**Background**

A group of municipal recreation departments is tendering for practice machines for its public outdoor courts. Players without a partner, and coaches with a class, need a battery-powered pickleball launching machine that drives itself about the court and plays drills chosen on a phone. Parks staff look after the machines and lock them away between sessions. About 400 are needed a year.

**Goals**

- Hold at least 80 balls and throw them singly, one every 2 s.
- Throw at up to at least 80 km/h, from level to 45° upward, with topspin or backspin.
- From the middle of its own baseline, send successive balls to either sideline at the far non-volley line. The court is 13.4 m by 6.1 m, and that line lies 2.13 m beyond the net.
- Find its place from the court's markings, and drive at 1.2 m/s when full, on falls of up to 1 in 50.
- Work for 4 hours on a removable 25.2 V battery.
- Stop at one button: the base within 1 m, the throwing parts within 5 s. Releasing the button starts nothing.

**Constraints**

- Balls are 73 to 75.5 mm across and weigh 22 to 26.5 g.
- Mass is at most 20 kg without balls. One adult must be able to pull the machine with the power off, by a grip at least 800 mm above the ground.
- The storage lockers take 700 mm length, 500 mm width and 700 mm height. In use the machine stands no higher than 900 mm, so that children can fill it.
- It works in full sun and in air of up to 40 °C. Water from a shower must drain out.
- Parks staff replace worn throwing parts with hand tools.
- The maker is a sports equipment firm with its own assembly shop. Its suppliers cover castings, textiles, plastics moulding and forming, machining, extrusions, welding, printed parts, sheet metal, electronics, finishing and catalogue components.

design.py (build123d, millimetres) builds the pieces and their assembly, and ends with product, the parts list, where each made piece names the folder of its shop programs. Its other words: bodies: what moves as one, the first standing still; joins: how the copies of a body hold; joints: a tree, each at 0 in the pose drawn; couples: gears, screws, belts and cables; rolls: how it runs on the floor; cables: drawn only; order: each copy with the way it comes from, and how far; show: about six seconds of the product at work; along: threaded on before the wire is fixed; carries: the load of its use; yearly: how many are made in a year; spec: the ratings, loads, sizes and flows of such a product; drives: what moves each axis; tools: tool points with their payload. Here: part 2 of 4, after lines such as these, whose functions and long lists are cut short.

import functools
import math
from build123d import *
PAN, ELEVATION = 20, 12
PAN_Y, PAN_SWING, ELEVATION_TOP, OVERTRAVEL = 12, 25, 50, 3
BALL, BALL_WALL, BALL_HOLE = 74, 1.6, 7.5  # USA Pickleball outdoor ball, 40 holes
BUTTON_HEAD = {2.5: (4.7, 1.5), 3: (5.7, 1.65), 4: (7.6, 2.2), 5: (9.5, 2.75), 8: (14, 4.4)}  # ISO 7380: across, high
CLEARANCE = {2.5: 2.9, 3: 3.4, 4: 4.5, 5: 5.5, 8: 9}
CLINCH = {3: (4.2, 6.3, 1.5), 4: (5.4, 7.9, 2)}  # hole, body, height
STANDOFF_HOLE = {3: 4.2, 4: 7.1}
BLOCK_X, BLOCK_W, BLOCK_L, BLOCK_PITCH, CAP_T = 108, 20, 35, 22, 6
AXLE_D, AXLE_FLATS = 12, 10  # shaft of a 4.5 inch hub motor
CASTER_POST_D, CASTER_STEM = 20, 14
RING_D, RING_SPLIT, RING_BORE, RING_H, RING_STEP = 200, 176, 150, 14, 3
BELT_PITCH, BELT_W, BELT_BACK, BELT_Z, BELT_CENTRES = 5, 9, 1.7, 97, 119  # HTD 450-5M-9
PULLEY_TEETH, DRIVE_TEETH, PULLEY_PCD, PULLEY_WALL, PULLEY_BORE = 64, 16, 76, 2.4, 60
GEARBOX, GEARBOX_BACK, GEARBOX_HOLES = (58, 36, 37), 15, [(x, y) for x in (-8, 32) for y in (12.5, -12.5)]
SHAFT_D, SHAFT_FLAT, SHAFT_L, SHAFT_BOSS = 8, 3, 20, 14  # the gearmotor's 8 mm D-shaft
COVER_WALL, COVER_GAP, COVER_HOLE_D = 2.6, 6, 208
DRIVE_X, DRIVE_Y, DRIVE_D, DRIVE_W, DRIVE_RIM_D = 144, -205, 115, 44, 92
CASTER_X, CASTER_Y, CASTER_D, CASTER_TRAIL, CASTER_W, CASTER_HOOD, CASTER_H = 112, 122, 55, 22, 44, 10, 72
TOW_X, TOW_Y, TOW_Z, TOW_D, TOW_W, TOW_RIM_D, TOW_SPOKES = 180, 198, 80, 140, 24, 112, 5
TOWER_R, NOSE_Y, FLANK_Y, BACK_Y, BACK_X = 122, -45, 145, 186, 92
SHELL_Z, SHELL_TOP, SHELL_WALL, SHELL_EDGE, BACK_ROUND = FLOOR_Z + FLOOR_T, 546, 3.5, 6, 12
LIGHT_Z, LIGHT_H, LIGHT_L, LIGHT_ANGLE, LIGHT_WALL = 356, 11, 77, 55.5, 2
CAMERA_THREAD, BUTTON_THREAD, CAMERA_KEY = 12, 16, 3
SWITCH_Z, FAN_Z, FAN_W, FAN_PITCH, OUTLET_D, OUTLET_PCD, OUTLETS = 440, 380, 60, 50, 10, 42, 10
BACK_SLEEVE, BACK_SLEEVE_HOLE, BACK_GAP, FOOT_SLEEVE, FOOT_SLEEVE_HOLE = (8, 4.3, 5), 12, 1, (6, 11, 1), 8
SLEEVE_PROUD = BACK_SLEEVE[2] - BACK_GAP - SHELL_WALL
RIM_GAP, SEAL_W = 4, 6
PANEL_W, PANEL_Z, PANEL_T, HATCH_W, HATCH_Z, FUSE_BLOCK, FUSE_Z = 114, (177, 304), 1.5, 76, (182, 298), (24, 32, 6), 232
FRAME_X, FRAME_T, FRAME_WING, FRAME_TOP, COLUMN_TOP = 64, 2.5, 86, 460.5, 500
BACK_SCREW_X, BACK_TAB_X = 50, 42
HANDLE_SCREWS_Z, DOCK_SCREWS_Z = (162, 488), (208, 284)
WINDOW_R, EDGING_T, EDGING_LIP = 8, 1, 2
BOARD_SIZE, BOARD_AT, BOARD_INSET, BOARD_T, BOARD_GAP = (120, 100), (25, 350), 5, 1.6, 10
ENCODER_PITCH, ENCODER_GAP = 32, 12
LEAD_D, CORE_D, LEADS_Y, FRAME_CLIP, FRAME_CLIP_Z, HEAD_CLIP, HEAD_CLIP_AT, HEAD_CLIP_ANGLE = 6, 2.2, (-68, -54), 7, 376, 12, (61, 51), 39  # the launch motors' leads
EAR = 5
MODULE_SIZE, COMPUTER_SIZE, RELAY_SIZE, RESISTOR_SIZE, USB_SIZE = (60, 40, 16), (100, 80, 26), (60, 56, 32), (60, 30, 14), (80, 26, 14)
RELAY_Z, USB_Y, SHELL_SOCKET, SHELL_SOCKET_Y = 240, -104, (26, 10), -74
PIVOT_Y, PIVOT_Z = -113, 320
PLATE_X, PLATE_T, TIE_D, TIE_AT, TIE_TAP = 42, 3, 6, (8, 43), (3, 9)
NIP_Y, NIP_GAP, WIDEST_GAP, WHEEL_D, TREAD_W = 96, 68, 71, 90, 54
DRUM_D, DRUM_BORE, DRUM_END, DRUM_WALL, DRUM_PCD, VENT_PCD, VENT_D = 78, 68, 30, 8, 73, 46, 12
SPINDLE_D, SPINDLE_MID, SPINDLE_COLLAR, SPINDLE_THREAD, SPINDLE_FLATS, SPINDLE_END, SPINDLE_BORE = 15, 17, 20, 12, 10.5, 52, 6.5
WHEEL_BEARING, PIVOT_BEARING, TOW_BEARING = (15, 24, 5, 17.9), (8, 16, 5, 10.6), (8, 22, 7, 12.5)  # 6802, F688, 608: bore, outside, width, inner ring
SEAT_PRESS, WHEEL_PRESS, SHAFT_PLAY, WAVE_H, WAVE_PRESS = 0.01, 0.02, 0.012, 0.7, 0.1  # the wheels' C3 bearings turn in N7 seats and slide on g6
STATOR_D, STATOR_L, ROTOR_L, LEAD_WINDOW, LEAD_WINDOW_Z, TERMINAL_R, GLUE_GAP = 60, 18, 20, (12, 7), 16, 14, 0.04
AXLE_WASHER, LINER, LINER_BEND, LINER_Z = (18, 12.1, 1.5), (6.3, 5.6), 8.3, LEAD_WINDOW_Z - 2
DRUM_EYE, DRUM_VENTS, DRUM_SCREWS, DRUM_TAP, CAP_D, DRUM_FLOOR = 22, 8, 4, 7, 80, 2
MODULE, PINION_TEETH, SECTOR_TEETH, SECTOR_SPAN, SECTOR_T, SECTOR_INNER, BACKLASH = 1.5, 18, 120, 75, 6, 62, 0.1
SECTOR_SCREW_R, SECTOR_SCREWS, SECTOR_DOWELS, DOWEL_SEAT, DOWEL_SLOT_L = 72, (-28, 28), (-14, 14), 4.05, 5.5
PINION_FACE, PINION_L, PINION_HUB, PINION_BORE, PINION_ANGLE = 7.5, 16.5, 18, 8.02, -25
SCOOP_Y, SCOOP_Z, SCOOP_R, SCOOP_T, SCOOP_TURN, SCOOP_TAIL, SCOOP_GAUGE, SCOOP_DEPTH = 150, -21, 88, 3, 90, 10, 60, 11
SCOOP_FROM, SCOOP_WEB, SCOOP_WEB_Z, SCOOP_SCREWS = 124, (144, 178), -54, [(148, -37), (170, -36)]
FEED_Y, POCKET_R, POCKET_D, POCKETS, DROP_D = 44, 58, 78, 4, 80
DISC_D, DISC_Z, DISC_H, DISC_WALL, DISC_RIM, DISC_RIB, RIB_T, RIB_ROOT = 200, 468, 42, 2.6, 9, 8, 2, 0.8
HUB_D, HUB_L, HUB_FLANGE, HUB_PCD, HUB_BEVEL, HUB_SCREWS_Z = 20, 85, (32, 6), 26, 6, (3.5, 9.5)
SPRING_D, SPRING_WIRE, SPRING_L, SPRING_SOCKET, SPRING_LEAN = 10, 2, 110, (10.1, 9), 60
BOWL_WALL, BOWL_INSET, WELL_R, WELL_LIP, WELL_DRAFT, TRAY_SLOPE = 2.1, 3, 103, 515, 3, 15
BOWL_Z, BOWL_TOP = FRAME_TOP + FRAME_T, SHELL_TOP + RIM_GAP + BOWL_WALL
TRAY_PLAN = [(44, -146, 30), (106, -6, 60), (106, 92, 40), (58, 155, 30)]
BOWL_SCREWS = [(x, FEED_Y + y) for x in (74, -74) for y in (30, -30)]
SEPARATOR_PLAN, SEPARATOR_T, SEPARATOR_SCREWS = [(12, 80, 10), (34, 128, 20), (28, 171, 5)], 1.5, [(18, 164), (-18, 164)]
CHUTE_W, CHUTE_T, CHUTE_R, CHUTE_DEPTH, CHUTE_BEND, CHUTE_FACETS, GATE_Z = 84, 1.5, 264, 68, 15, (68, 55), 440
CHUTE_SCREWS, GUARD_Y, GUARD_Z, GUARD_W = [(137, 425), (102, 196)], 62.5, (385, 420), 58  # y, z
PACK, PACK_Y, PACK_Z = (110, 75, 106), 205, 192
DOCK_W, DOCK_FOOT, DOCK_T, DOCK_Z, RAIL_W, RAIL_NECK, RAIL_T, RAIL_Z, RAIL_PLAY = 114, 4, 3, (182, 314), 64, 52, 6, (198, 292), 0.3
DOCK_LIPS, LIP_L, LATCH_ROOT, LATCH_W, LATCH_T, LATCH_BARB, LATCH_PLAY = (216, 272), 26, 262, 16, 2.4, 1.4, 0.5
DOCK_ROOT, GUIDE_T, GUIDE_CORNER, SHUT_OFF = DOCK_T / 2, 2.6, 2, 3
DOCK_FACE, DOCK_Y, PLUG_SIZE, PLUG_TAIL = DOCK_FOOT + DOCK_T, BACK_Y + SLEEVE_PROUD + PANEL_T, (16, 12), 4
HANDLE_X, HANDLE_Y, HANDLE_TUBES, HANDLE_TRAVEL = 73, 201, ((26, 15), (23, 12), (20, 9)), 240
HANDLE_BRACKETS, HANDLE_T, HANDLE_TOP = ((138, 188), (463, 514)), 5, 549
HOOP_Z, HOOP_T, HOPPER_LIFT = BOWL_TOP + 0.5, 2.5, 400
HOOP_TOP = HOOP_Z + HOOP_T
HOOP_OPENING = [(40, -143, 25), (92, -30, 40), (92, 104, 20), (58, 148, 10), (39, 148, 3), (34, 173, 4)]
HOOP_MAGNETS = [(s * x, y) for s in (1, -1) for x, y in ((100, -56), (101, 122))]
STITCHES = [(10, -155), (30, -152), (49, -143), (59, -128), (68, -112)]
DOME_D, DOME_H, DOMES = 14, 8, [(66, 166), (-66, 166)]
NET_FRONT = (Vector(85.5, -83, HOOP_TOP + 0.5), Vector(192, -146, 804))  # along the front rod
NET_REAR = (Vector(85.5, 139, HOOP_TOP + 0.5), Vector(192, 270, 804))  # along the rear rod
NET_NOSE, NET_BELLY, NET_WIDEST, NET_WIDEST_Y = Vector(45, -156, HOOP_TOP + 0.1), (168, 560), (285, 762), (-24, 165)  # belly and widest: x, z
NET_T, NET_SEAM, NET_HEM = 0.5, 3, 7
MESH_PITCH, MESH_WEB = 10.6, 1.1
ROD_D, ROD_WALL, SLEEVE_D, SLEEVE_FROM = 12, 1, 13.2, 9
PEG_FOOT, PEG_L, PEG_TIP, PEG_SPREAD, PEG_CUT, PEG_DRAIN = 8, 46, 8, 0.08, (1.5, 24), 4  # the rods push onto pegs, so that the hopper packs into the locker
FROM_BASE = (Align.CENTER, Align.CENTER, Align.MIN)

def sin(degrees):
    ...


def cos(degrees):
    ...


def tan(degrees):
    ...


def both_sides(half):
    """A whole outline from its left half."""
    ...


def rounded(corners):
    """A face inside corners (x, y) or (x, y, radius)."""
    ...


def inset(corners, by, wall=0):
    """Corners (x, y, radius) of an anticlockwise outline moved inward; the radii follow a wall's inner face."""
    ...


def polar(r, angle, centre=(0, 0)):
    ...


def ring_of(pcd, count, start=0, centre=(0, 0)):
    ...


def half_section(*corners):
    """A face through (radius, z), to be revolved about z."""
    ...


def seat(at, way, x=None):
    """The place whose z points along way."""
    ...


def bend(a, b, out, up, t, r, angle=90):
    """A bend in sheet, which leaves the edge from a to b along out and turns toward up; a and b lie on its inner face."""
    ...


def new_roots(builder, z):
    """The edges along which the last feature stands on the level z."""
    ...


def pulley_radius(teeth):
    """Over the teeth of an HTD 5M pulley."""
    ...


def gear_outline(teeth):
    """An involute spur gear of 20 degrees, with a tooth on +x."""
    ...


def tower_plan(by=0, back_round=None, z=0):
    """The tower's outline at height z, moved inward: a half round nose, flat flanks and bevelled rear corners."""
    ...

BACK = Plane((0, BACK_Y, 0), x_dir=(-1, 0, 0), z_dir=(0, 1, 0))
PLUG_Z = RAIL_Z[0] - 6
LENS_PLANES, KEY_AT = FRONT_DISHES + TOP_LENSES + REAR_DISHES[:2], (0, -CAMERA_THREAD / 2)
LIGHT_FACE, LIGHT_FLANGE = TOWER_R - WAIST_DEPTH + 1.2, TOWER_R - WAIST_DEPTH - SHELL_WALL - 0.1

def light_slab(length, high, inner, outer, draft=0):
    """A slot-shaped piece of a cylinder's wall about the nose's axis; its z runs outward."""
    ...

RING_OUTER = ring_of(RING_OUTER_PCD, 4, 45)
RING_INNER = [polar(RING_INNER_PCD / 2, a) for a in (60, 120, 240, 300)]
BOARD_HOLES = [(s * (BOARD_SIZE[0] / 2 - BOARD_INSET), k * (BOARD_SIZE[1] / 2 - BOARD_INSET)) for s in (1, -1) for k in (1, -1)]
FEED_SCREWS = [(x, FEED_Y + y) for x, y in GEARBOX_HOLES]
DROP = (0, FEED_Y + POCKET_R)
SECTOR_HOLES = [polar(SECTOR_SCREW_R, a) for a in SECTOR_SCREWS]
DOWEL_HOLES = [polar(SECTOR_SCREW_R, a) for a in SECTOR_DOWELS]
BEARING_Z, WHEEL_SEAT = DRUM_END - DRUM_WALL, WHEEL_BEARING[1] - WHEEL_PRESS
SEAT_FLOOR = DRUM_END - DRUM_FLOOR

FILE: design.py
@functools.cache
def make_drum_cap():
    r, spigot, seat_r, mouth = CAP_D / 2, (DRUM_BORE - GLUE_GAP) / 2, WHEEL_SEAT / 2, TREAD_W / 2
    floor = SEAT_FLOOR
    with BuildPart() as cap:
        revolve(half_section((DRUM_EYE / 2, DRUM_END), (DRUM_EYE / 2, floor), (seat_r, floor), (seat_r, BEARING_Z + 0.4), (seat_r + 0.4, BEARING_Z),
                             (spigot - 0.5, BEARING_Z), (spigot, BEARING_Z + 0.5), (spigot, mouth), (r, mouth), (r, DRUM_END - 0.5), (r - 0.5, DRUM_END)),
                             Axis.Z)
        for d, places in ((VENT_D, ring_of(VENT_PCD, DRUM_VENTS)), (CLEARANCE[2.5], ring_of(DRUM_PCD, DRUM_SCREWS))):
            with Locations(*[(x, y, DRUM_END) for x, y in places]):
                Hole(d / 2)
    return cap.part


def make_tread():
    """Vulcanised on the primed drum."""
    # The finished wheel is dressed true on its own bearings and balanced to G6.3; the few tenths that this takes off are not drawn
    with BuildPart() as tread:
        half = TREAD_W / 2 - 0.5
        revolve(half_section((DRUM_D / 2, -half), (WHEEL_D / 2, -half, 2), (WHEEL_D / 2, half, 2), (DRUM_D / 2, half)), Axis.Z)
    return tread.part


def sector_blank():
    tip, half = MODULE * (SECTOR_TEETH + 2) / 2, SECTOR_SPAN / 2
    with BuildSketch() as blank:
        Circle(tip)
        Circle(SECTOR_INNER, mode=Mode.SUBTRACT)
        Polygon((0, 0), polar(2 * tip, -half), polar(2 * tip, half), align=None, mode=Mode.INTERSECT)
        fillet(blank.vertices().group_by(Axis.X)[0], 3)
    return blank.face()


def dowel_slot():
    """Points at the round dowel hole, so that it clocks the sector whatever the dowels' distance."""
    return Pos(DOWEL_HOLES[1]) * SlotOverall(DOWEL_SLOT_L, DOWEL_SEAT, 90, mode=Mode.PRIVATE).face()


def make_sector():
    slot = dowel_slot()
    with BuildPart() as sector:
        with BuildSketch():
            add(gear_outline(SECTOR_TEETH))
            add(sector_blank(), mode=Mode.INTERSECT)
            for d, places in ((4, SECTOR_HOLES), (DOWEL_SEAT, DOWEL_HOLES[:1])):
                with Locations(*places):
                    Circle(d / 2, mode=Mode.SUBTRACT)
            add(slot, mode=Mode.SUBTRACT)
        extrude(amount=SECTOR_T)
    return sector.part


def make_pinion():
    with BuildPart() as pinion:
        extrude(gear_outline(PINION_TEETH), amount=PINION_FACE, dir=(0, 0, 1))
        Cylinder(PINION_HUB / 2, PINION_L, align=FROM_BASE)
        Hole(PINION_BORE / 2)
        chamfer(pinion.edges().group_by(Axis.Z)[-1], 0.4)
        with Locations(Plane((PINION_HUB / 2, 0, (PINION_FACE + PINION_L) / 2), z_dir=(1, 0, 0))):
            Hole(2, PINION_HUB / 2)
    return pinion.part


def make_scoop():
    """A channel whose two walls are curved rails: the ball runs on their edges, 15 deep between them, and is turned into the nip.

    A ball that comes down the chute passes inside their tips at every elevation."""
    t, half, centre, turn = SCOOP_T, SCOOP_GAUGE / 2, (SCOOP_Y, SCOOP_Z + SCOOP_R), SCOOP_TURN - 90
    (front, rear), low, outer = SCOOP_WEB, SCOOP_WEB_Z + t, SCOOP_R + SCOOP_DEPTH
    tip = polar(SCOOP_TAIL, SCOOP_TURN, polar(SCOOP_R, turn, centre))
    with BuildPart() as scoop:
        with BuildSketch(Plane.XY.offset(SCOOP_WEB_Z)):
            with Locations((0, (front + rear) / 2)):
                Rectangle(SCOOP_GAUGE - 2 * t, rear - front)
        extrude(amount=-t)
        for s in (1, -1):
            add(bend((s * (half - t), front, SCOOP_WEB_Z), (s * (half - t), rear, SCOOP_WEB_Z), (s, 0, 0), (0, 0, 1), t, t))
            with BuildSketch(Plane.YZ.offset(s * half)):
                with BuildLine():
                    Polyline(polar(outer, -55, centre), (rear, low + 4), (rear, low), (front, low), (front, low + 4), (SCOOP_FROM, SCOOP_Z - 4), (SCOOP_FROM, SCOOP_Z),
                             (SCOOP_Y, SCOOP_Z))
                    ThreePointArc((SCOOP_Y, SCOOP_Z), polar(SCOOP_R, -50, centre), polar(SCOOP_R, turn, centre))
                    Polyline(polar(SCOOP_R, turn, centre), tip, polar(4, turn, tip), polar(outer, turn - 14, centre))
                    ThreePointArc(polar(outer, turn - 14, centre), polar(outer, -40, centre), polar(outer, -55, centre))
                make_face()
                with Locations(*SCOOP_SCREWS):
                    Circle(STANDOFF_HOLE[4] / 2, mode=Mode.SUBTRACT)
            extrude(amount=s * t)
    return scoop.part


# ======================================================================== Feeder
CHUTE_TOP = Plane((0, PIVOT_Y + CHUTE_R, FRAME_TOP - 1), x_dir=(1, 0, 0), z_dir=(0, -1, 0))


def make_chute():
    """A channel in three facets: upright under the drop hole, then round the scoop's path. A wing of one cheek keeps the ball off the upper wheel."""
    t, edge, gap = CHUTE_T, CHUTE_W / 2 - CHUTE_T, 2
    facet, lengths = CHUTE_TOP, [round(CHUTE_TOP.origin.Z - PIVOT_Z + CHUTE_R * tan(CHUTE_BEND / 2)), *CHUTE_FACETS]
    with BuildPart() as chute:
        for k, length in enumerate(lengths):
            at = lambda x, down, up=0: facet.from_local_coords((x, -down, up))
            with BuildSketch(facet):
                Rectangle(2 * edge, length, align=(Align.CENTER, Align.MAX))
            extrude(amount=-t)
            slope = CHUTE_DEPTH * tan(CHUTE_BEND / 2)
            for s in (1, -1):
                add(bend(at(s * edge, gap), at(s * edge, length - gap), (s, 0, 0), facet.z_dir, t, t))
                corners = [(gap, t, 0), (length - gap, t, 0), (length - gap - slope, CHUTE_DEPTH, 4), (gap + slope * (k > 0), CHUTE_DEPTH, 4)]
                with BuildSketch(Plane.YZ.offset(s * CHUTE_W / 2)):
                    add(rounded([(p.Y, p.Z, r) for down, up, r in corners for p in [at(0, down, up)]]))
                    for d, places in ((STANDOFF_HOLE[4], CHUTE_SCREWS), (5.2, [(DROP[1], GATE_Z)])):
                        with Locations(*places):
                            Circle(d / 2, mode=Mode.SUBTRACT)
                extrude(amount=s * t)
            if k < len(CHUTE_FACETS):
                add(bend(at(-edge, length), at(edge, length), -facet.y_dir, facet.z_dir, t, t, CHUTE_BEND))
                facet = Plane(facet.location * Pos(0, -length, t) * Rot(-CHUTE_BEND, 0, 0) * Pos(0, 0, -t))
        with BuildSketch(Plane.YZ.offset(CHUTE_W / 2)):
            with Locations((GUARD_Y + t, GUARD_Z[0])):
                Rectangle(CHUTE_TOP.origin.Y - CHUTE_DEPTH - GUARD_Y - t, GUARD_Z[1] - GUARD_Z[0], align=Align.MIN)
        extrude(amount=t)
        add(bend(*[(CHUTE_W / 2, GUARD_Y + t, z) for z in GUARD_Z], (0, -1, 0), (-1, 0, 0), t, t))
        with BuildSketch(Plane.XZ.offset(-GUARD_Y)):
            add(rounded([(edge, GUARD_Z[0]), (edge, GUARD_Z[1]), (edge - GUARD_W, GUARD_Z[1], 4), (edge - GUARD_W, GUARD_Z[0], 4)]))
        extrude(amount=t)
    return chute.part


@functools.cache
def bowl_hollow(wall):
    """The room for the balls, grown by a wall: a sloping tray that drains into the disc's well."""
    floor, over = BOWL_Z + BOWL_WALL - wall, BOWL_TOP + 2
    lip = WELL_LIP - wall * tan(45 - TRAY_SLOPE / 2)
    r = WELL_R + wall - (WELL_LIP - lip) * tan(WELL_DRAFT)
    with BuildPart() as hollow:
        plan = both_sides(TRAY_PLAN)
        loft([Plane.XY.offset(z) * rounded([(x, y, corner - by) for x, y, corner in inset(plan, by)]) for z in (floor - 1, over)
              for by in [(BOWL_TOP - z) * tan(WELL_DRAFT) * 0.9 - wall]], ruled=True)
        well = half_section((0, floor), (r - (lip - floor) * tan(WELL_DRAFT), floor, 4 + wall), (r, lip, 7 - wall), (r + 150, lip + 150 * tan(TRAY_SLOPE)),
                            (0, lip + 150 * tan(TRAY_SLOPE)))
        revolve(Pos(0, FEED_Y) * Rot(0, 0, 90) * well, Axis((0, FEED_Y, 0), (0, 0, 1)), mode=Mode.INTERSECT)
        sides = [f for f in hollow.faces() if f.bounding_box().max.Z > BOWL_TOP and f.bounding_box().size.Z > 1]
        fillet([e for f in sides for e in f.edges() if e.bounding_box().max.Z < BOWL_TOP], 3 + wall)
    return hollow.part


def make_bowl():
    with BuildPart() as bowl:
        add(bowl_hollow(BOWL_WALL))
        split(bisect_by=Plane.XY.offset(BOWL_TOP), keep=Keep.BOTTOM)
        extrude(tower_plan(BOWL_INSET, z=BOWL_TOP - BOWL_WALL), amount=BOWL_WALL, dir=(0, 0, 1))
        add(bowl_hollow(0), mode=Mode.SUBTRACT)
        for d, z, places in bowl_holes():
            with Locations(*[(x, y, z) for x, y in places]):
                Hole(d / 2, BOWL_WALL)
    return bowl.part


def bowl_holes():
    floor = BOWL_Z + BOWL_WALL
    return [(DROP_D, floor, [DROP]), (HUB_FLANGE[0] + 8, floor, [(0, FEED_Y)]), (9, floor, FEED_SCREWS[2:]), (CLEARANCE[4], floor, BOWL_SCREWS),
            (6, BOWL_TOP, SEPARATOR_SCREWS + DOMES), (8.1, BOWL_TOP, HOOP_MAGNETS)]


HUB_SEAT, HUB_SCREWS = FRAME_TOP + SHAFT_L - DISC_Z, ring_of(HUB_PCD, POCKETS)
HUB_CONE = HUB_BEVEL * tan(SPRING_LEAN)  # the bevel's height: it stands square to the spring
STIRRER_MOUTH = Rot(0, 0, 180 / POCKETS) * Pos((HUB_D - HUB_BEVEL) / 2, 0, HUB_L - HUB_CONE / 2) * Rot(0, SPRING_LEAN, 0)


def make_disc_hub():
    """Two set screws hold it on the flat of the gearmotor's shaft. The disc is screwed to its flange, and the stirring spring leans out of its top."""
    r, (flange, thick), under = HUB_D / 2, HUB_FLANGE, DISC_H - DISC_WALL
    with BuildPart() as hub:
        revolve(half_section((0, 0), (r - 1.5, 0), (r - 1, 0.5), (r - 1, under - thick), (flange / 2, under - thick), (flange / 2, under), (r, under),
                             (r, HUB_L - HUB_CONE), (r - HUB_BEVEL, HUB_L), (0, HUB_L)), Axis.Z)
        with Locations(-Plane.XY):
            CounterSinkHole(PINION_BORE / 2, PINION_BORE / 2 + 0.4, HUB_SEAT + 0.5, 90)
        with Locations(*[Plane((r - 1, 0, z), z_dir=(1, 0, 0)) for z in HUB_SCREWS_Z]):
            Hole(2, r - 1)
        with Locations(*[(x, y, under) for x, y in HUB_SCREWS]):
            Hole(1.5, thick)
        with Locations(STIRRER_MOUTH):
            Hole(SPRING_SOCKET[0] / 2, SPRING_SOCKET[1])
            with Locations(-Plane.XY.offset(-SPRING_SOCKET[1])):  # the drill's point
                Cone(SPRING_SOCKET[0] / 2, 0, 0.3 * SPRING_SOCKET[0], align=FROM_BASE, mode=Mode.SUBTRACT)
    return hub.part


def rib_section(z, way):
    """Across a rib that stands on the level z, or hangs from it: drafted, and rounded into the plate."""
    half, foot = RIB_T / 2, RIB_T / 2 + 2 * RIB_ROOT
    side = [(foot, -1, 0), (foot, 0, 0), (half, 0, RIB_ROOT), (half - DISC_RIB * tan(1), DISC_RIB, 0)]
    return Plane.YZ * rounded([(y, z + way * up, r) for y, up, r in both_sides(side)])


def make_feed_disc():
    """Four pockets; the ribs between them stir the pile."""
    r, under, top, lean = DISC_D / 2, DISC_H - DISC_WALL, DISC_H + DISC_RIB, tan(1)
    low, hub, flange = under - DISC_RIB, HUB_D / 2 + 1, HUB_FLANGE[0] / 2 + 1
    with BuildPart() as rib:
        extrude([rib_section(DISC_H, 1), rib_section(under, -1)], amount=r, dir=(1, 0, 0))
        with BuildSketch(Plane.XZ):
            Polygon((flange + DISC_RIB * lean, low), (r - 8, low), (r - 1.5, DISC_H - DISC_RIM + 1), (r - 1.5, under), (r - 4, DISC_H - 0.5), (r - 6, DISC_H + 2),
                    (POCKET_R, top), (hub + DISC_RIB * lean, top), (hub, DISC_H), (flange, under), align=None)
        extrude(amount=2 * RIB_T, both=True, mode=Mode.INTERSECT)
    with BuildPart() as disc:
        revolve(half_section((0, under), (r - DISC_WALL + 0.2, under, 1), (r - DISC_WALL + 0.4, DISC_H - DISC_RIM), (r, DISC_H - DISC_RIM),
                             (r - DISC_RIM * lean, DISC_H, 2), (0, DISC_H)), Axis.Z)
        with PolarLocations(0, POCKETS, 180 / POCKETS):
            add(rib.part)
        with Locations((0, 0, DISC_H)):
            Hole(HUB_D / 2 + 0.15, DISC_WALL)
            with Locations(*HUB_SCREWS):
                Hole(CLEARANCE[3] / 2, DISC_WALL)
        with Locations((0, 0, DISC_H + 0.5)):  # the pockets' lead-in runs on through the ribs' roots
            with PolarLocations(POCKET_R, POCKETS):
                CounterSinkHole(POCKET_D / 2, POCKET_D / 2 + 0.7, DISC_WALL + 0.5, 40)
    return disc.part


def make_stirring_spring():
    """An open coil, drawn as its envelope. It sweeps over the separator and out to the hoop's edge, where the balls would bridge."""
    return make_ring(SPRING_D, SPRING_D - 2 * SPRING_WIRE, SPRING_L)


def make_separator():
    """Lies over the drop hole, so that a second ball can't follow."""
    with BuildPart() as separator:
        with BuildSketch():
            add(rounded(both_sides(SEPARATOR_PLAN)))
            with Locations(*SEPARATOR_SCREWS):
                Circle(CLEARANCE[4] / 2, mode=Mode.SUBTRACT)
        extrude(amount=SEPARATOR_T)
    return separator.part


# ======================================================================== Battery dock and control board
def dock_windows():
    """Under the four lips, where the mould's core reaches through the plate; their sides lean, since the core shuts on the cavity there."""
    with BuildPart() as windows:
        with BuildSketch(Plane.XY.offset(DOCK_FOOT)):
            with Locations(*[(s * ((RAIL_W + RAIL_NECK) / 4 + RAIL_PLAY), z) for s in (1, -1) for z in DOCK_LIPS]):
                Rectangle((RAIL_W - RAIL_NECK) / 2 + 1.4, LIP_L + 1.4)
        extrude(amount=DOCK_T + RAIL_T + RAIL_PLAY, taper=SHUT_OFF)
        with Locations((0, LATCH_ROOT, DOCK_FOOT)):  # the latch arm is thinner than the plate
            Box(LATCH_W + 2, DOCK_Z[1] - LATCH_ROOT + 1, DOCK_T - LATCH_T, align=(Align.CENTER, Align.MIN, Align.MIN))
    return windows.part


def make_battery_dock():
    """Its z runs backward from the rear panel, its y upward. The pack slides down under the lips until the latch catches.

    The plate stands off on bosses, so that a thumb can press the arm 4.6 in, which sinks the barb by 1.9."""
    foot, neck, lip = RAIL_W / 2 + RAIL_PLAY, RAIL_NECK / 2 + RAIL_PLAY, DOCK_FACE + RAIL_T + RAIL_PLAY
    screws, catch = [(s * BACK_SCREW_X, z) for s in (1, -1) for z in DOCK_SCREWS_Z], RAIL_Z[1] + LATCH_PLAY
    guide = [(10, RAIL_Z[0] - GUIDE_T, 1), (foot + GUIDE_T, RAIL_Z[0] - GUIDE_T, GUIDE_CORNER + GUIDE_T), (foot + GUIDE_T, RAIL_Z[1], 1), (foot, RAIL_Z[1], 1),
             (foot, RAIL_Z[0], GUIDE_CORNER), (10, RAIL_Z[0], 1)]
    with BuildPart() as guides:  # each turns in to form an end stop
        loft([Plane.XY.offset(z) * rounded(inset(guide, by, by)) for z in (DOCK_FACE, lip + GUIDE_T) for by in [(z - DOCK_FACE) * tan(1)]], ruled=True)
        mirror(about=Plane.YZ)
    with BuildPart() as dock:
        with BuildSketch(Plane.XY.offset(DOCK_FOOT)):
            add(rounded(both_sides([(foot + 4, DOCK_Z[0], 3), (DOCK_W / 2, DOCK_SCREWS_Z[0] - 8, 5), (DOCK_W / 2, DOCK_SCREWS_Z[1] + 10, 5),
                                    (14, DOCK_Z[1], 4)])))
            with Locations((0, RAIL_Z[0] + 34)):
                RectangleRounded(RAIL_NECK - 16, 40, 6, mode=Mode.SUBTRACT)
            with Locations(*[(s * (LATCH_W / 2 + 1), LATCH_ROOT) for s in (1, -1)]):
                Rectangle(2, DOCK_Z[1], align=(Align.CENTER, Align.MIN), mode=Mode.SUBTRACT)
        extrude(amount=DOCK_T)
        with BuildSketch(Plane.XY.offset(DOCK_FOOT)):  # bosses, and a collar round the plug
            with Locations(*screws):
                Circle(4.6)
            with Locations((0, PLUG_Z)):
                RectangleRounded(PLUG_SIZE[0] + 4.4, PLUG_SIZE[1] + 4.4, 2)
        extrude(amount=-DOCK_FOOT, taper=1)
        fillet(new_roots(dock, DOCK_FOOT), DOCK_ROOT)
        with BuildSketch(Plane.XY.offset(DOCK_FACE)):
            with Locations(*screws):
                Circle(CLEARANCE[4] / 2 + 0.07)
            with Locations((0, PLUG_Z)):
                Rectangle(PLUG_SIZE[0] + 0.3, PLUG_SIZE[1] + 0.3)
        extrude(amount=-DOCK_FACE, taper=0.6, mode=Mode.SUBTRACT)
        add(guides.part)
        fillet(new_roots(dock, DOCK_FACE), DOCK_ROOT)
        with Locations(*[(s * (neck + foot + 1) / 2, z, lip) for s in (1, -1) for z in DOCK_LIPS]):
            Box(foot + 1 - neck, LIP_L, GUIDE_T, align=FROM_BASE)
        add(dock_windows(), mode=Mode.SUBTRACT)
        with BuildSketch(Plane.YZ):  # barb
            Polygon((catch, DOCK_FACE), (catch + 7, DOCK_FACE), (catch + 1.5, DOCK_FACE + LATCH_BARB), (catch, DOCK_FACE + LATCH_BARB), align=None)
        extrude(amount=LATCH_W / 2, both=True)
    return dock.part


def make_control_board():
    with BuildPart() as board:
        with BuildSketch():
            RectangleRounded(*BOARD_SIZE, 3)
            with Locations(*BOARD_HOLES):
                Circle(1.6, mode=Mode.SUBTRACT)
        extrude(amount=BOARD_T)
    return board.part


# ======================================================================== Hopper
def across(p):
    return Vector(-p.X, p.Y, p.Z)

def net_corners():
    """Each panel's corners, anticlockwise from outside, and which of its edges are hemmed."""
    (f0, f1), (r0, r1), nose = NET_FRONT, NET_REAR, NET_NOSE
    ta, tb = [Vector(NET_WIDEST[0], y, NET_WIDEST[1]) for y in NET_WIDEST_Y]
    belly = Axis((NET_BELLY[0], 0, NET_BELLY[1]), (0, 1, 0))
    sa, sb = [Plane(foot, z_dir=(tip - foot).cross(top - foot)).intersect(belly) for foot, tip, top in ((f0, f1, ta), (r0, r1, tb))]
    return {"front": ([across(nose), nose, f1, across(f1)], (0, 2)), "cheek": ([nose, f0, f1], (0,)), "shoulder": ([f0, sa, ta, f1], ()),
            "side": ([sa, sb, tb, ta], ()),
            "haunch": ([sb, r0, r1, tb], ()), "sole": ([r0, sb, sa, f0], (3,)), "flap": ([ta, tb, r1, f1], (2,)),
            "back": ([r0, (r0 + across(r0)) / 2, (r1 + across(r1)) / 2, r1], (0, 2))}


NET = net_corners()
NET_PLANES = {name: Plane(c[0], x_dir=c[1] - c[0], z_dir=(c[1] - c[0]).cross(c[-1] - c[0])) for name, (c, _) in NET.items()}


def clipped(points, a, b, by):
    """What is left of a convex outline further than by to the left of the line from a to b."""
    length = math.dist(a, b)
    depth = lambda p: ((b[0] - a[0]) * (p[1] - a[1]) - (b[1] - a[1]) * (p[0] - a[0])) / length - by
    kept = []
    for p, q in zip(points, points[1:] + points[:1]):
        if depth(p) > 0:
            kept.append(p)
        if (depth(p) > 0) != (depth(q) > 0):
            f = depth(p) / (depth(p) - depth(q))
            kept.append((p[0] + f * (q[0] - p[0]), p[1] + f * (q[1] - p[1])))
    return [p for p, q in zip(kept, kept[1:] + kept[:1]) if math.dist(p, q) > 0.3]


@functools.cache
def net_pattern(name):
    """A panel in the flat: its outline, and the openings of the mesh inside its seams and hems."""
    corners, hems = NET[name]
    outline = [tuple(NET_PLANES[name].to_local_coords(c))[:2] for c in corners]
    middle, holes = outline[1][0] / 2, []
    for row in range(int(max(y for _, y in outline) / (MESH_PITCH * cos(30))) + 2):
        for k in range(-24, 25):
            hole = ring_of((MESH_PITCH - MESH_WEB) / cos(30), 6, 30, (middle + (k + row % 2 / 2) * MESH_PITCH, row * MESH_PITCH * cos(30)))
            for edge, (a, b) in enumerate(zip(outline, outline[1:] + outline[:1])):
                hole = clipped(hole, a, b, NET_HEM if edge in hems else NET_SEAM)
            sides = list(zip(hole, hole[1:] + hole[:1]))
            if len(hole) > 2 and sum(p[0] * q[1] - q[0] * p[1] for p, q in sides) > 1.7 * sum(math.dist(p, q) for p, q in sides):
                holes.append(hole)
    return outline, holes


@functools.cache
def make_net_panel(name):
    outline, holes = net_pattern(name)
    with BuildPart() as panel:
        extrude(Face(Wire.make_polygon(outline), [Wire.make_polygon(hole[::-1]) for hole in holes]), amount=NET_T, dir=(0, 0, 1), clean=False)
    return panel.part


def net_places(name):
    """The left panel, and the same piece turned over on the right."""
    plane = NET_PLANES[name]
    return [plane.location, seat(across(plane.origin + plane.z_dir * NET_T), -across(plane.z_dir), across(plane.x_dir))]


def rod_line(edge, panels):
    """A rod stands in its sleeve just outside the seam of two panels: where it meets the hoop, its way, and its length from there."""
    way, out = (edge[1] - edge[0]).normalized(), (NET_PLANES[panels[0]].z_dir + NET_PLANES[panels[1]].z_dir).normalized()
    slant = out.dot(NET_PLANES[panels[0]].z_dir)
    start = edge[0] + out * (NET_T * slant + math.sqrt((SLEEVE_D / 2) ** 2 - NET_T ** 2 * (1 - slant ** 2)))
    back = (start.Z - HOOP_TOP) / way.Z
    return start - way * back, way, round((edge[1] - edge[0]).length + back)


RODS = {"front": rod_line(NET_FRONT, ("cheek", "shoulder")), "rear": rod_line(NET_REAR, ("haunch", "back"))}


def rod_places(which, up=0):
    foot, way, _ = RODS[which]
    return [seat(f + w * up, w, Vector(0, 0, 1).cross(w)) for f, w in ((foot, way), (across(foot), across(way)))]


def rod_lean(which):
    return RODS[which][1].get_angle(Vector(0, 0, 1))


def make_hopper_hoop():
    """Lies on four magnets, over two domes. Rain drains through a hole under each rod, and the net's nose is stitched to the small holes."""
    with BuildPart() as hoop:
        with BuildSketch(Plane.XY.offset(HOOP_Z)):
            add(tower_plan(BOWL_INSET))
            add(rounded(both_sides(HOOP_OPENING)), mode=Mode.SUBTRACT)
            for d, places in ((DOME_D + 1, DOMES), (4, [(p.position.X, p.position.Y) for which in RODS for p in rod_places(which)]),
                              (2.5, both_sides(STITCHES))):
                with Locations(*places):
                    Circle(d / 2, mode=Mode.SUBTRACT)
        extrude(amount=HOOP_T)
    return hoop.part


def make_peg(which):
    """Mitred to stand on the hoop. Its rod is pushed on as far as the collar, and drains through its bore.

    The tip is spread at its saw cut, a little wider than the rod's bore, so that it grips; it stays free of paint."""
    bore, neck = ROD_D / 2 - ROD_WALL, PEG_L - PEG_TIP
    tip = bore + PEG_SPREAD / 2
    with BuildPart() as peg:
        revolve(half_section((PEG_DRAIN / 2, -ROD_D), (ROD_D / 2, -ROD_D), (ROD_D / 2, PEG_FOOT), (bore - 0.1, PEG_FOOT), (bore - 0.1, neck),
                             (tip, neck + 0.5), (tip, PEG_L - 1), (bore - 1, PEG_L), (PEG_DRAIN / 2, PEG_L)), Axis.Z)
        with Locations((0, 0, PEG_L)):
            Box(PEG_CUT[0], ROD_D, PEG_CUT[1], align=(Align.CENTER, Align.CENTER, Align.MAX), mode=Mode.SUBTRACT)
        split(bisect_by=Plane((0, 0, 0), z_dir=(0, sin(rod_lean(which)), cos(rod_lean(which)))))
    return peg.part


def make_rod(which):
    """Stands on its peg's collar."""
    return make_ring(ROD_D, ROD_D - 2 * ROD_WALL, RODS[which][2] - PEG_FOOT)


def make_sleeve(which):
    """A strip of binding, rolled round the rod and sewn into the net's seam."""
    return make_ring(SLEEVE_D, SLEEVE_D - 2 * NET_T, RODS[which][2] - SLEEVE_FROM)


# ======================================================================== Bought parts
@functools.cache
def make_ring(d, bore, length):
    with BuildPart() as ring:
        Cylinder(d / 2, length, align=FROM_BASE)
        if bore:
            Hole(bore / 2)
    return ring.part


@functools.cache
def make_screw(d, length):
    """ISO 7380 button head."""
    head, high = BUTTON_HEAD[d]
    with BuildPart() as screw:
        revolve(half_section((0, -length), (d / 2, -length), (d / 2, 0), (head / 2, 0), (head / 2, 0.15 * high), (0.42 * head, 0.5 * high),
                             (0.36 * d + 0.2, high), (0, high)), Axis.Z)
        with BuildSketch(Plane.XY.offset(high)):
            RegularPolygon(0.31 * d, 6, major_radius=False)
        extrude(amount=-0.6 * high, mode=Mode.SUBTRACT)
    return screw.part


def make_set_screw():
    with BuildPart() as screw:
        Cylinder(2, 6, align=(Align.CENTER, Align.CENTER, Align.MAX))
        with BuildSketch():
            RegularPolygon(1, 6, major_radius=False)
        extrude(amount=-2, mode=Mode.SUBTRACT)
    return screw.part


@functools.cache
def make_nut(d, flats, high, collar=0):
    with BuildPart() as nut:
        with BuildSketch():
            RegularPolygon(flats / 2, 6, major_radius=False)
        extrude(amount=high)
        if collar:
            Cylinder(0.45 * flats, high + collar, align=FROM_BASE)
        Hole(d / 2)
    return nut.part


@functools.cache
def make_clinch_nut(d):
    hole, body, high = CLINCH[d]
    with BuildPart() as nut:
        revolve(half_section((d / 2, -0.9), (hole / 2, -0.9), (hole / 2, 0), (body / 2, 0), (body / 2, high), (d / 2, high)), Axis.Z)
    return nut.part


@functools.cache
def make_insert():
    with BuildPart() as insert:
        revolve(half_section((2, -6), (2.5, -6), (2.5, 0), (2, 0)), Axis.Z)
    return insert.part


def make_flanged_insert():
    """Its knurled shank bites into the hole."""
    with BuildPart() as insert:
        revolve(half_section((2, -BOWL_WALL), (2.9, -BOWL_WALL), (3.04, 0.4 - BOWL_WALL), (3.04, 0), (4.5, 0), (4.5, 2), (2, 2)), Axis.Z)
    return insert.part


def make_grommet(hole, t, bore):
    r = hole / 2
    with BuildPart() as grommet:
        revolve(half_section((bore / 2, -1.5), (r + 0.5, -1.5), (r + 1.2, 0), (r, 0), (r, t), (r + 1.5, t), (r + 1.5, t + 1.2, 0.6), (bore / 2, t + 1.2)),
                Axis.Z)
    return grommet.part


def make_clip(reach):
    """Holds a lead, which runs along its x, so far off a face."""
    with BuildPart() as clip:
        Box(10, 10, 1.2, align=FROM_BASE)
        Box(4, 3, reach, align=FROM_BASE)
        with Locations(Plane((0, 0, reach), z_dir=(1, 0, 0))):
            Cylinder(LEAD_D / 2 + 1.4, 4)
            Cylinder(LEAD_D / 2 + 0.1, 4, mode=Mode.SUBTRACT)
    return clip.part


def make_edging(width, height):
    """A U-shaped strip round one of the uprights' windows."""
    with BuildPart() as edging:
        for z, thick, grow in ((0, FRAME_T, 0), (-EDGING_T, EDGING_T, EDGING_LIP), (FRAME_T, EDGING_T, EDGING_LIP)):
            with BuildSketch(Plane.XY.offset(z)):
                RectangleRounded(height + 2 * grow, width + 2 * grow, WINDOW_R + grow)
                RectangleRounded(height - 2 * EDGING_T, width - 2 * EDGING_T, WINDOW_R - EDGING_T, mode=Mode.SUBTRACT)
            extrude(amount=thick)
    return edging.part


def make_rim_seal():
    """Stuck under the bowl's flange, and drawn as the shell's rim squeezes it, from 6 to 4."""
    with BuildPart() as seal:
        with BuildSketch(Plane.XY.offset(SHELL_TOP)):
            add(tower_plan(SHELL_EDGE, 10))
            add(tower_plan(SHELL_EDGE + SEAL_W, 8), mode=Mode.SUBTRACT)
        extrude(amount=RIM_GAP)
    return seal.part


def make_foot_sleeve():
    d, flange, thick = FOOT_SLEEVE
    with BuildPart() as sleeve:
        revolve(half_section((2.15, 0), (d / 2, 0), (d / 2, SHELL_WALL), (flange / 2, SHELL_WALL), (flange / 2, SHELL_WALL + thick), (2.15, SHELL_WALL + thick)), Axis.Z)
    return sleeve.part


def make_shell_socket():
    """Snapped into the top plate from above."""
    length, width = SHELL_SOCKET
    with BuildPart() as socket:
        for z, high, grow in ((-10, 20, 0), (0, 1.5, 2)):
            with BuildSketch(Plane.XY.offset(z)):
                RectangleRounded(length + 2 * grow, width + 2 * grow, 1)
            extrude(amount=high)
        with Locations((0, 0, -FRAME_T - 1)):  # barbs
            Box(length + 1.2, 4, 2)
        with Locations((0, 0, 10), (0, 0, -10)):
            Box(length - 2, width - 2, 8, mode=Mode.SUBTRACT)
    return socket.part


def make_pad():
    with BuildPart() as pad:
        revolve(half_section((0, -COVER_GAP), (8.4, -COVER_GAP), (10, 0), (0, 0)), Axis.Z)
    return pad.part


def make_inner_ring(bearing):
    return make_ring(bearing[3], bearing[0], bearing[2])


def make_outer_ring(bearing, flange=0):
    with BuildPart() as ring:
        Cylinder(bearing[1] / 2, bearing[2], align=FROM_BASE)
        if flange:
            Cylinder(bearing[1] / 2 + 1, flange, align=FROM_BASE)
        Hole(bearing[3] / 2 + 0.05)
    return ring.part


def make_hub_axle():
    """The hub motor's z points outward from the middle of its tread."""
    inner = BLOCK_X - BLOCK_W / 2 - DRIVE_X - 2
    with BuildPart() as axle:
        with BuildSketch(Plane.XY.offset(inner)):
            Circle(AXLE_D / 2)
            Rectangle(AXLE_FLATS, AXLE_D, mode=Mode.INTERSECT)
        extrude(amount=BLOCK_W + 2)
        with Locations((0, 0, inner + BLOCK_W + 2)):
            Cylinder(7.5, DRIVE_X - BLOCK_X - BLOCK_W / 2 + 14, align=FROM_BASE)
        with Locations(-Plane.XY.offset(inner)):
            Hole(3, 30)
    return axle.part


def make_hub_casing():
    r, half = DRIVE_RIM_D / 2 - 5, DRIVE_W / 2 - 3
    with BuildPart() as casing:
        revolve(half_section((7.55, -half - 2), (14, -half - 2), (16, -half), (r, -half), (r, half), (20, half), (16, half + 2), (0, half + 2), (0, 14.1),
                             (7.55, 14.1)), Axis.Z)
        with Locations(*[(x, y, half) for x, y in ring_of(2 * r - 10, 6)]):
            Cylinder(2.5, 1.5, align=FROM_BASE)
    return casing.part


def make_hub_rim():
    r, half = DRIVE_RIM_D / 2, DRIVE_W / 2
    with BuildPart() as rim:
        revolve(half_section((r - 5, -half, 1), (r, -half, 1), (r, half, 1), (r - 5, half, 1)), Axis.Z)
    return rim.part


def make_tyre(d, rim, width, crown, grooves=()):
    with BuildPart() as tyre:
        revolve(half_section((rim / 2, -width / 2), (d / 2, -width / 2, crown), (d / 2, width / 2, crown), (rim / 2, width / 2)), Axis.Z)
        for z in grooves:
            revolve(half_section((d / 2 - 1.5, z - 0.8), (d / 2 + 1, z - 0.8), (d / 2 + 1, z + 0.8), (d / 2 - 1.5, z + 0.8)), Axis.Z, mode=Mode.SUBTRACT)
    return tyre.part


@functools.cache
def make_tow_core():
    r, half, seat_r, wide = TOW_RIM_D / 2, TOW_W / 2, TOW_BEARING[1] / 2 - 2 * SEAT_PRESS, TOW_BEARING[2]
    with BuildPart() as core:
        revolve(half_section((seat_r, -half), (16, -half), (16, half), (seat_r, half), (seat_r, half - wide), (9, half - wide), (9, wide - half),
                             (seat_r, wide - half)), Axis.Z)
        revolve(half_section((r - 5, 2 - half, 2), (r, 1 - half), (r, half - 1), (r - 5, half - 2, 2)), Axis.Z)
        with BuildSketch():
            Circle(r - 4)
            Circle(15, mode=Mode.SUBTRACT)
            with PolarLocations(0, TOW_SPOKES):
                add(rounded([(9, 0, 9), (*polar(r - 4, -31), 6), (r + 1, 0, 30), (*polar(r - 4, 31), 6)]), mode=Mode.SUBTRACT)
        extrude(amount=7, both=True)
    return core.part


def make_caster_stem():
    """Its z = 0 is the court."""
    with BuildPart() as stem:
        revolve(half_section((0, CASTER_H - 30), (4, CASTER_H - 30), (4, CASTER_H + CASTER_STEM), (0, CASTER_H + CASTER_STEM)), Axis.Z)
        with BuildSketch(Plane.XY.offset(CASTER_H)):
            RegularPolygon(8.5, 6, major_radius=False)
        extrude(amount=-5)
    return stem.part


def make_caster_hood():
    r = CASTER_D / 2
    with BuildPart() as hood:
        with BuildSketch(Plane.YZ):
            with Locations((CASTER_TRAIL, r)):
                Circle(r - 2.5)
                Circle(4.05, mode=Mode.SUBTRACT)
        extrude(amount=CASTER_HOOD / 2 - 0.5, both=True)
        with BuildSketch(Plane.YZ):
            Polygon((-8, r + 4), (CASTER_TRAIL, r + 8), (CASTER_TRAIL + 10, CASTER_D), (-8, CASTER_H - 8), align=None)
        extrude(amount=CASTER_HOOD / 2 - 0.5, both=True)
        with Locations((0, 0, CASTER_D + 1)):
            Cylinder(10, CASTER_H - CASTER_D - 6.05, align=FROM_BASE)
        with Locations((0, 0, CASTER_H)):
            Hole(4.05, 30.1)
    return hood.part


def make_caster_wheels():
    r, half, gap = CASTER_D / 2, CASTER_W / 2, CASTER_HOOD / 2 - 0.4
    wheel = [(4, gap), (r, gap, 2), (r, half, 7), (r - 8, half), (r - 9, half - 1), (0, half)]
    with BuildPart() as wheels:
        revolve(half_section(*[(c[0], -c[1], *c[2:]) for c in reversed(wheel)], *wheel), Axis.Z)
    return wheels.part


def make_turntable(outer):
    d, bore, z, holes = (RING_D, RING_SPLIT + 0.1, 0, RING_OUTER) if outer else (RING_SPLIT - 0.1, RING_BORE, RING_STEP, RING_INNER)
    with BuildPart() as ring:
        with BuildSketch(Plane.XY.offset(z)):
            Circle(d / 2)
            Circle(bore / 2, mode=Mode.SUBTRACT)
            with Locations(*holes):
                Circle(2.5, mode=Mode.SUBTRACT)
        extrude(amount=RING_H - RING_STEP)
    return ring.part


@functools.cache
def make_gearmotor():
    """Worm gearbox, motor and Hall encoder. The mounting face is z = 0, and the motor lies along +x."""
    length, width, high = GEARBOX
    with BuildPart() as motor:
        with BuildSketch():
            with Locations((length / 2 - GEARBOX_BACK, 0)):
                RectangleRounded(length, width, 4)
        extrude(amount=-high)
        Cylinder(SHAFT_BOSS / 2, 2, align=FROM_BASE)
        with Locations(Plane((length - GEARBOX_BACK - 4, 0, -high / 2), z_dir=(1, 0, 0))):
            Cylinder(width / 2 - 0.5, 54, align=FROM_BASE)
            Cylinder(15, 63, align=FROM_BASE)
        with Locations(*GEARBOX_HOLES):
            Hole(2, 9)
        with Locations((0, 0, 2)):
            Hole(SHAFT_D / 2 + 0.03, 22)
    return motor.part


@functools.cache
def make_gearmotor_shaft():
    with BuildPart() as shaft:
        revolve(half_section((0, -19.95), (SHAFT_D / 2, -19.95), (SHAFT_D / 2, SHAFT_L - 0.4), (SHAFT_D / 2 - 0.4, SHAFT_L), (0, SHAFT_L)), Axis.Z)
        with Locations((SHAFT_FLAT, 0, 4)):
            Box(2, SHAFT_D, SHAFT_L, align=(Align.MIN, Align.CENTER, Align.MIN), mode=Mode.SUBTRACT)
    return shaft.part


def make_drive_pulley():
    """Its z = 0 is the belt's lower edge."""
    r, bore = pulley_radius(DRIVE_TEETH), SHAFT_D / 2 + 0.01
    with BuildPart() as pulley:
        revolve(half_section((bore, -9), (9, -9), (9, -2), (r + 3, -2), (r + 3, -1), (r, -1), (r, BELT_W + 1), (r + 3, BELT_W + 1), (r + 3, BELT_W + 2),
                             (bore, BELT_W + 2)), Axis.Z)
        with BuildSketch(Plane.XY.offset(-1)):
            with PolarLocations(r - 0.55, DRIVE_TEETH):
                Circle(1.65)
        extrude(amount=BELT_W + 2, mode=Mode.SUBTRACT)
        with Locations(Plane((9, 0, -5.5), z_dir=(1, 0, 0))):
            Hole(2, 9)
    return pulley.part


def belt_loop(by):
    big, small = pulley_radius(PULLEY_TEETH) + by, pulley_radius(DRIVE_TEETH) + by
    lean = math.degrees(math.asin((big - small) / BELT_CENTRES))
    a = [polar(big, k) for k in (-lean, 90, 180 + lean)]
    b = [polar(small, k, (0, -BELT_CENTRES)) for k in (180 + lean, 270, -lean)]
    return Wire([Edge.make_three_point_arc(*a), Edge.make_line(a[2], b[0]), Edge.make_three_point_arc(*b), Edge.make_line(b[2], a[0])])


def make_belt():  # its teeth are left off
    with BuildPart() as belt:
        extrude(Face(belt_loop(BELT_BACK), [belt_loop(0.02)]), amount=BELT_W, dir=(0, 0, 1))
    return belt.part


@functools.cache
def make_stator():
    with BuildPart() as stator:
        Cylinder(STATOR_D / 2, STATOR_L)
        with PolarLocations(STATOR_D / 2, 12):
            Box(4, 2, STATOR_L, mode=Mode.SUBTRACT)
        with PolarLocations(20, 12, 15):  # windings
            Box(12, 6.5, STATOR_L + 6)
        with Locations((TERMINAL_R, 0, 0)):  # terminal block
            Box(4, 8, LEAD_WINDOW_Z + 3, align=(Align.MIN, Align.CENTER, Align.MIN))
        Hole(SPINDLE_MID / 2)
    return stator.part


@functools.cache
def make_rotor():
    with BuildPart() as rotor:
        Cylinder(DRUM_BORE / 2 - 0.02, ROTOR_L)
        Hole(STATOR_D / 2 + 2.2)
        with BuildSketch():  # magnets
            with PolarLocations(STATOR_D / 2 + 1.5, 14):
                Rectangle(2.2, 10)
        extrude(amount=ROTOR_L / 2, both=True)
    return rotor.part


@functools.cache
def make_liner():
    """Keeps the motor's cores off the edges of the axle's bore and window."""
    with BuildPart() as liner:
        with BuildLine():
            FilletPolyline((0, 0, SPINDLE_END), (0, 0, LINER_Z), (TERMINAL_R - 2, 0, LINER_Z), radius=LINER_BEND)
        with BuildSketch(Plane.XY.offset(SPINDLE_END)):
            Circle(LINER[0] / 2)
            Circle(LINER[1] / 2, mode=Mode.SUBTRACT)
        sweep()
    return liner.part


def make_dome():
    with BuildPart() as dome:
        revolve(half_section((0, -6), (2, -6), (2, 0), (DOME_D / 2, 0), (DOME_D / 2, DOME_H, 5), (0, DOME_H)), Axis.Z)
    return dome.part


def make_stirrer_tip():
    r = SPRING_D / 2 + GLUE_GAP
    with BuildPart() as tip:
        revolve(half_section((0, 0), (r, 0), (r, -8), (r + 1.8, -8, 1), (r + 1.8, 5, 5), (0, 5)), Axis.Z)
    return tip.part


@functools.cache
def make_module(size):
    """A finned box with two ears for M3 screws and a socket on each long side."""
    length, width, high = size
    with BuildPart() as module:
        with BuildSketch():
            RectangleRounded(length + 4 * EAR, 14, 4)
            with Locations((length / 2 + EAR, 0), (-length / 2 - EAR, 0)):
                Circle(CLEARANCE[3] / 2, mode=Mode.SUBTRACT)
        extrude(amount=2)
        with BuildSketch():
            RectangleRounded(length, width, 3)
        extrude(amount=high)
        with Locations((0, 0, high)):
            with GridLocations(0, 6, 1, int(width / 6) - 1):
                Box(length - 8, 3, 6, mode=Mode.SUBTRACT)
        with Locations((0, width / 2, high / 2 - 1), (0, -width / 2, high / 2 - 1)):
            Box(length - 20, 6, 7, mode=Mode.SUBTRACT)
    return module.part


def make_relay_box():
    """Its four blade fuses stand out of its foot."""
    width, length, high = FUSE_BLOCK
    with BuildPart() as box:
        add(make_module(RELAY_SIZE))
        with Locations((RELAY_Z - FUSE_Z, 0, 0)):
            Box(length, width, high - 2, align=(Align.CENTER, Align.CENTER, Align.MAX))
            with GridLocations(length / 4, 0, 4, 1):
                Box(3.8, 11, high, align=(Align.CENTER, Align.CENTER, Align.MAX))
    return box.part


def make_encoder():
    with BuildPart() as encoder:
        with BuildSketch():
            RectangleRounded(ENCODER_PITCH + 8, 14, 3)
            with Locations((ENCODER_PITCH / 2, 0), (-ENCODER_PITCH / 2, 0)):
                Circle(1.6, mode=Mode.SUBTRACT)
        extrude(amount=BOARD_T)
        Box(5, 4, 1.5, align=(Align.CENTER, Align.CENTER, Align.MAX))
        with Locations((0, -3, BOARD_T)):
            Box(12, 5, 3, align=FROM_BASE)
    return encoder.part


def make_home_sensor():
    with BuildPart() as sensor:
        Box(12, 10, 2, align=FROM_BASE)
        with Locations((0, 6.5, 0)):
            Box(12, 4, 11, align=FROM_BASE)
        Hole(CLEARANCE[3] / 2)
    return sensor.part


def make_gate():
    with BuildPart() as gate:
        revolve(half_section((0, -CHUTE_T), (2.5, -CHUTE_T), (2.5, 0), (4, 0), (4, 6), (0, 6)), Axis.Z)
    return gate.part


@functools.cache
def make_camera(head, lens):
    """A panel camera: a stepped bezel round a domed lens, on an M12 x 1 body with a key."""
    r, body = head / 2, CAMERA_THREAD / 2
    with BuildPart() as camera:
        revolve(half_section((0, -11), (body, -11), (body, 0), (r, 0), (r, 1.2), (r - 0.8, 2), (r - 1.8, 2), (lens / 2 + 1.8, 0.8), (lens / 2 + 1.4, 2.6),
                             (lens / 2 + 0.3, 2.6), (lens / 2, 1.2), (lens / 4, 2, 6), (0, 2)), Axis.Z)
        with Locations(KEY_AT):
            Cylinder(CAMERA_KEY / 2 - 0.05, SHELL_WALL - 0.5, align=(Align.CENTER, Align.CENTER, Align.MAX))
    return camera.part


def make_stop_button():
    with BuildPart() as button:
        revolve(half_section((0, -14), (BUTTON_THREAD / 2, -14), (BUTTON_THREAD / 2, 0), (11, 0), (10, 2), (7.5, 2), (7.5, 1), (7, 1), (7, 3.2, 1), (0, 3.2)),
                Axis.Z)
    return button.part


def make_main_switch():
    r = BUTTON_THREAD / 2
    with BuildPart() as switch:
        revolve(half_section((0, -11), (r, -11), (r, 0), (r + 1.5, 0), (r + 1, 1.8), (6.5, 1.8), (6.5, 1), (6, 1), (6, 2.5, 0.5), (0, 2.5)), Axis.Z)
        Box(7.8, 4.8, 17, align=(Align.CENTER, Align.CENTER, Align.MAX))
    return switch.part


def make_fan():
    with BuildPart() as fan:
        with BuildSketch():
            RectangleRounded(FAN_W, FAN_W, 4)
            Circle(FAN_W / 2 - 2, mode=Mode.SUBTRACT)
            Circle(12)
            with PolarLocations(20, 7):
                Rectangle(18, 2, rotation=20)
            with GridLocations(FAN_PITCH, FAN_PITCH, 2, 2):
                Circle(1.75, mode=Mode.SUBTRACT)
        extrude(amount=10)
    return fan.part


def make_led_strip():
    roof = LIGHT_FACE - LIGHT_WALL - 0.02
    return light_slab(60, 5, roof - 1.5, roof)


def make_battery():
    """In the dock's frame."""
    face = PACK_Y - DOCK_Y
    with BuildPart() as pack:
        with Locations((0, PACK_Z + PACK[2] / 2, face)):
            Box(PACK[0], PACK[2], PACK[1], align=FROM_BASE)
        fillet(pack.edges().filter_by(Axis.Z) + pack.edges().group_by(Axis.Z)[-1], 8)
        with BuildSketch(Plane.XY.offset(DOCK_FACE + RAIL_PLAY)):
            add(rounded(both_sides([(RAIL_W / 2, RAIL_Z[0], GUIDE_CORNER), (RAIL_W / 2, RAIL_Z[1], 0)])))
        extrude(amount=RAIL_T - RAIL_PLAY)
        chamfer(pack.edges().group_by(Axis.Z)[0].sort_by(Axis.Y)[:-1], DOCK_ROOT)  # the end that the latch catches stays square
        with Locations((0, RAIL_Z[0], DOCK_FACE + RAIL_T)):
            Box(RAIL_NECK, RAIL_Z[1] - RAIL_Z[0], face, align=(Align.CENTER, Align.MIN, Align.MIN))
        with Locations(*[Plane((x, RAIL_Z[0], 11), z_dir=(0, -1, 0)) for x in (3.6, -3.6)]):
            Hole(1.75, 8)
    return pack.part


def make_battery_plug():
    """In the dock's frame; XT60 pins, 7.2 apart."""
    with BuildPart() as plug:
        with Locations((0, PLUG_Z, -PLUG_TAIL)):
            Box(*PLUG_SIZE, PACK_Y - DOCK_Y - 1 + PLUG_TAIL, align=FROM_BASE)
        with Locations(*[Plane((x, RAIL_Z[0], 11), z_dir=(0, 1, 0)) for x in (3.6, -3.6)]):
            Cylinder(1.75, 7, align=FROM_BASE)
    return plug.part


def handle_tubes(stage, z, play=0):
    width, depth = HANDLE_TUBES[stage]
    with BuildSketch(Plane.XY.offset(z)) as tubes:
        with Locations((HANDLE_X, HANDLE_Y), (-HANDLE_X, HANDLE_Y)):
            RectangleRounded(width + 2 * play, depth + 2 * play, depth / 2 - 1 + play)
    return tubes.sketch


def make_handle_frame():
    (low, _), (_, top), face = *HANDLE_BRACKETS, BACK_Y + SLEEVE_PROUD
    with BuildPart() as frame:
        extrude(handle_tubes(0, low), amount=top - low)
        for z0, z1 in HANDLE_BRACKETS:
            with BuildSketch(Plane.XY.offset(z0)):
                with Locations((HANDLE_X, face + 13), (-HANDLE_X, face + 13)):
                    RectangleRounded(30, 26, 4)
            extrude(amount=z1 - z0)
            with Locations((0, face, z0)):
                Box(2 * HANDLE_X, HANDLE_T, 38, align=(Align.CENTER, Align.MIN, Align.MIN))
        extrude(handle_tubes(1, top, play=0.1), amount=low + 30 - top, mode=Mode.SUBTRACT)
        with Locations(*[BACK.offset(SLEEVE_PROUD + HANDLE_T) * Pos(s * BACK_SCREW_X, z) for s in (1, -1) for z in HANDLE_SCREWS_Z]):
            Hole(CLEARANCE[4] / 2, HANDLE_T)
    return frame.part


def make_handle_stage():
    top = HANDLE_BRACKETS[1][1]
    with BuildPart() as stage:
        extrude(handle_tubes(1, top), amount=-320)
        extrude(handle_tubes(1, top - 320, play=0.12), amount=20)  # glides
        with BuildSketch(Plane.XY.offset(top)):
            with Locations((0, HANDLE_Y)):
                RectangleRounded(2 * HANDLE_X + 26, 16, 6)
        extrude(amount=3)
        extrude(handle_tubes(2, top + 3, play=0.1), amount=-315, mode=Mode.SUBTRACT)
    return stage.part


def make_handle_grip():
    low, half = HANDLE_BRACKETS[1][1] + 3, HANDLE_X + 14
    with BuildPart() as grip:
        with BuildSketch(Plane.XZ.offset(-HANDLE_Y)):
            add(rounded(both_sides([(half - 30, low + 15, 8), (half - 30, low), (half, low), (half, HANDLE_TOP, 14)])))
        extrude(amount=10, both=True)
        fillet([e for f in grip.faces().filter_by(Axis.Y) for e in f.edges() if e.center().Z > low + 1], 5)
        with BuildSketch(Plane.XY.offset(HANDLE_TOP)):  # release button
            with Locations((0, HANDLE_Y)):
                SlotOverall(30, 8)
        extrude(amount=1.5)
        extrude(handle_tubes(2, low), amount=-305)
        extrude(handle_tubes(2, low - 305, play=0.12), amount=20)  # glides
    return grip.part


def make_rod_cap():
    """Three soft fins grip in the tube."""
    bore = ROD_D / 2 - ROD_WALL
    fins = [corner for z in (-12, -8, -4) for corner in ((bore - 0.8, z), (bore + 0.12, z + 2), (bore + 0.12, z + 2.6), (bore - 0.8, z + 2.6))]
    with BuildPart() as cap:
        revolve(half_section((0, -12), *fins, (bore - 0.8, 0), (SLEEVE_D / 2 + 0.3, 0), (SLEEVE_D / 2 + 0.3, 6, 5), (0, 6)), Axis.Z)
    return cap.part


@functools.cache
def make_ball():
    with BuildPart() as ball:
        Sphere(BALL / 2)
        Sphere(BALL / 2 - BALL_WALL, mode=Mode.SUBTRACT)
        rings = ((4, 68), (7, 40), (9, 13), (9, -13), (7, -40), (4, -68))  # holes, latitude
        with Locations(*[Rot(0, 0, 360 * (k + 0.25 + 0.25 * (up > 0)) / n) * Rot(0, 90 - up, 0) * Pos(0, 0, BALL / 2) for n, up in rings for k in range(n)]):
            Cylinder(BALL_HOLE / 2, 6, mode=Mode.SUBTRACT)
    return ball.part


# ======================================================================== Places
UP, DOWN, SIDES = (0, 0, 1), (0, 0, -1), (1, -1)
TOWER = Pos(0, PAN_Y) * Rot(0, 0, PAN) * Pos(0, -PAN_Y)
HEAD = TOWER * Pos(0, PIVOT_Y, PIVOT_Z) * Rot(-ELEVATION, 0, 0)
REAR = TOWER * BACK.location
PANEL, DOCK = REAR * Pos(0, 0, SLEEVE_PROUD), REAR * Pos(0, 0, DOCK_Y - BACK_Y)
DISC = TOWER * Pos(0, FEED_Y, DISC_Z)
GEAR_RATIO = SECTOR_TEETH / PINION_TEETH
PINION_TURN = PINION_ANGLE + 180 + (ELEVATION + PINION_ANGLE) * GEAR_RATIO - 180 / PINION_TEETH
PLATE_OUT = PLATE_X + PLATE_T


def level(points, z, way=UP, frame=Location()):
    return [frame * seat((x, y, z), way) for x, y in points]


def sideways(points, x, frame, sides=SIDES, way=1):
    """At (y, z) on the left and right, facing outward, or inward if way is -1."""
    return [frame * seat((s * x, y, z), (s * way, 0, 0), (0, 0, -1)) for s in sides for y, z in points]


def shifted(places, z, turned=False):
    return [p * Pos(0, 0, z) * Rot(180 * turned, 0, 0) for p in places]


HUBS = sideways([(DRIVE_Y, DRIVE_D / 2)], DRIVE_X, Location())
TOWS = sideways([(TOW_Y, TOW_Z)], TOW_X, Location())
TOW_BEARINGS = [p * Pos(0, 0, z) for p in TOWS for z in (-TOW_W / 2, TOW_W / 2 - TOW_BEARING[2])]
CASTER_AXLES = sideways([(CASTER_Y - CASTER_TRAIL, CASTER_D / 2)], CASTER_X, Location())
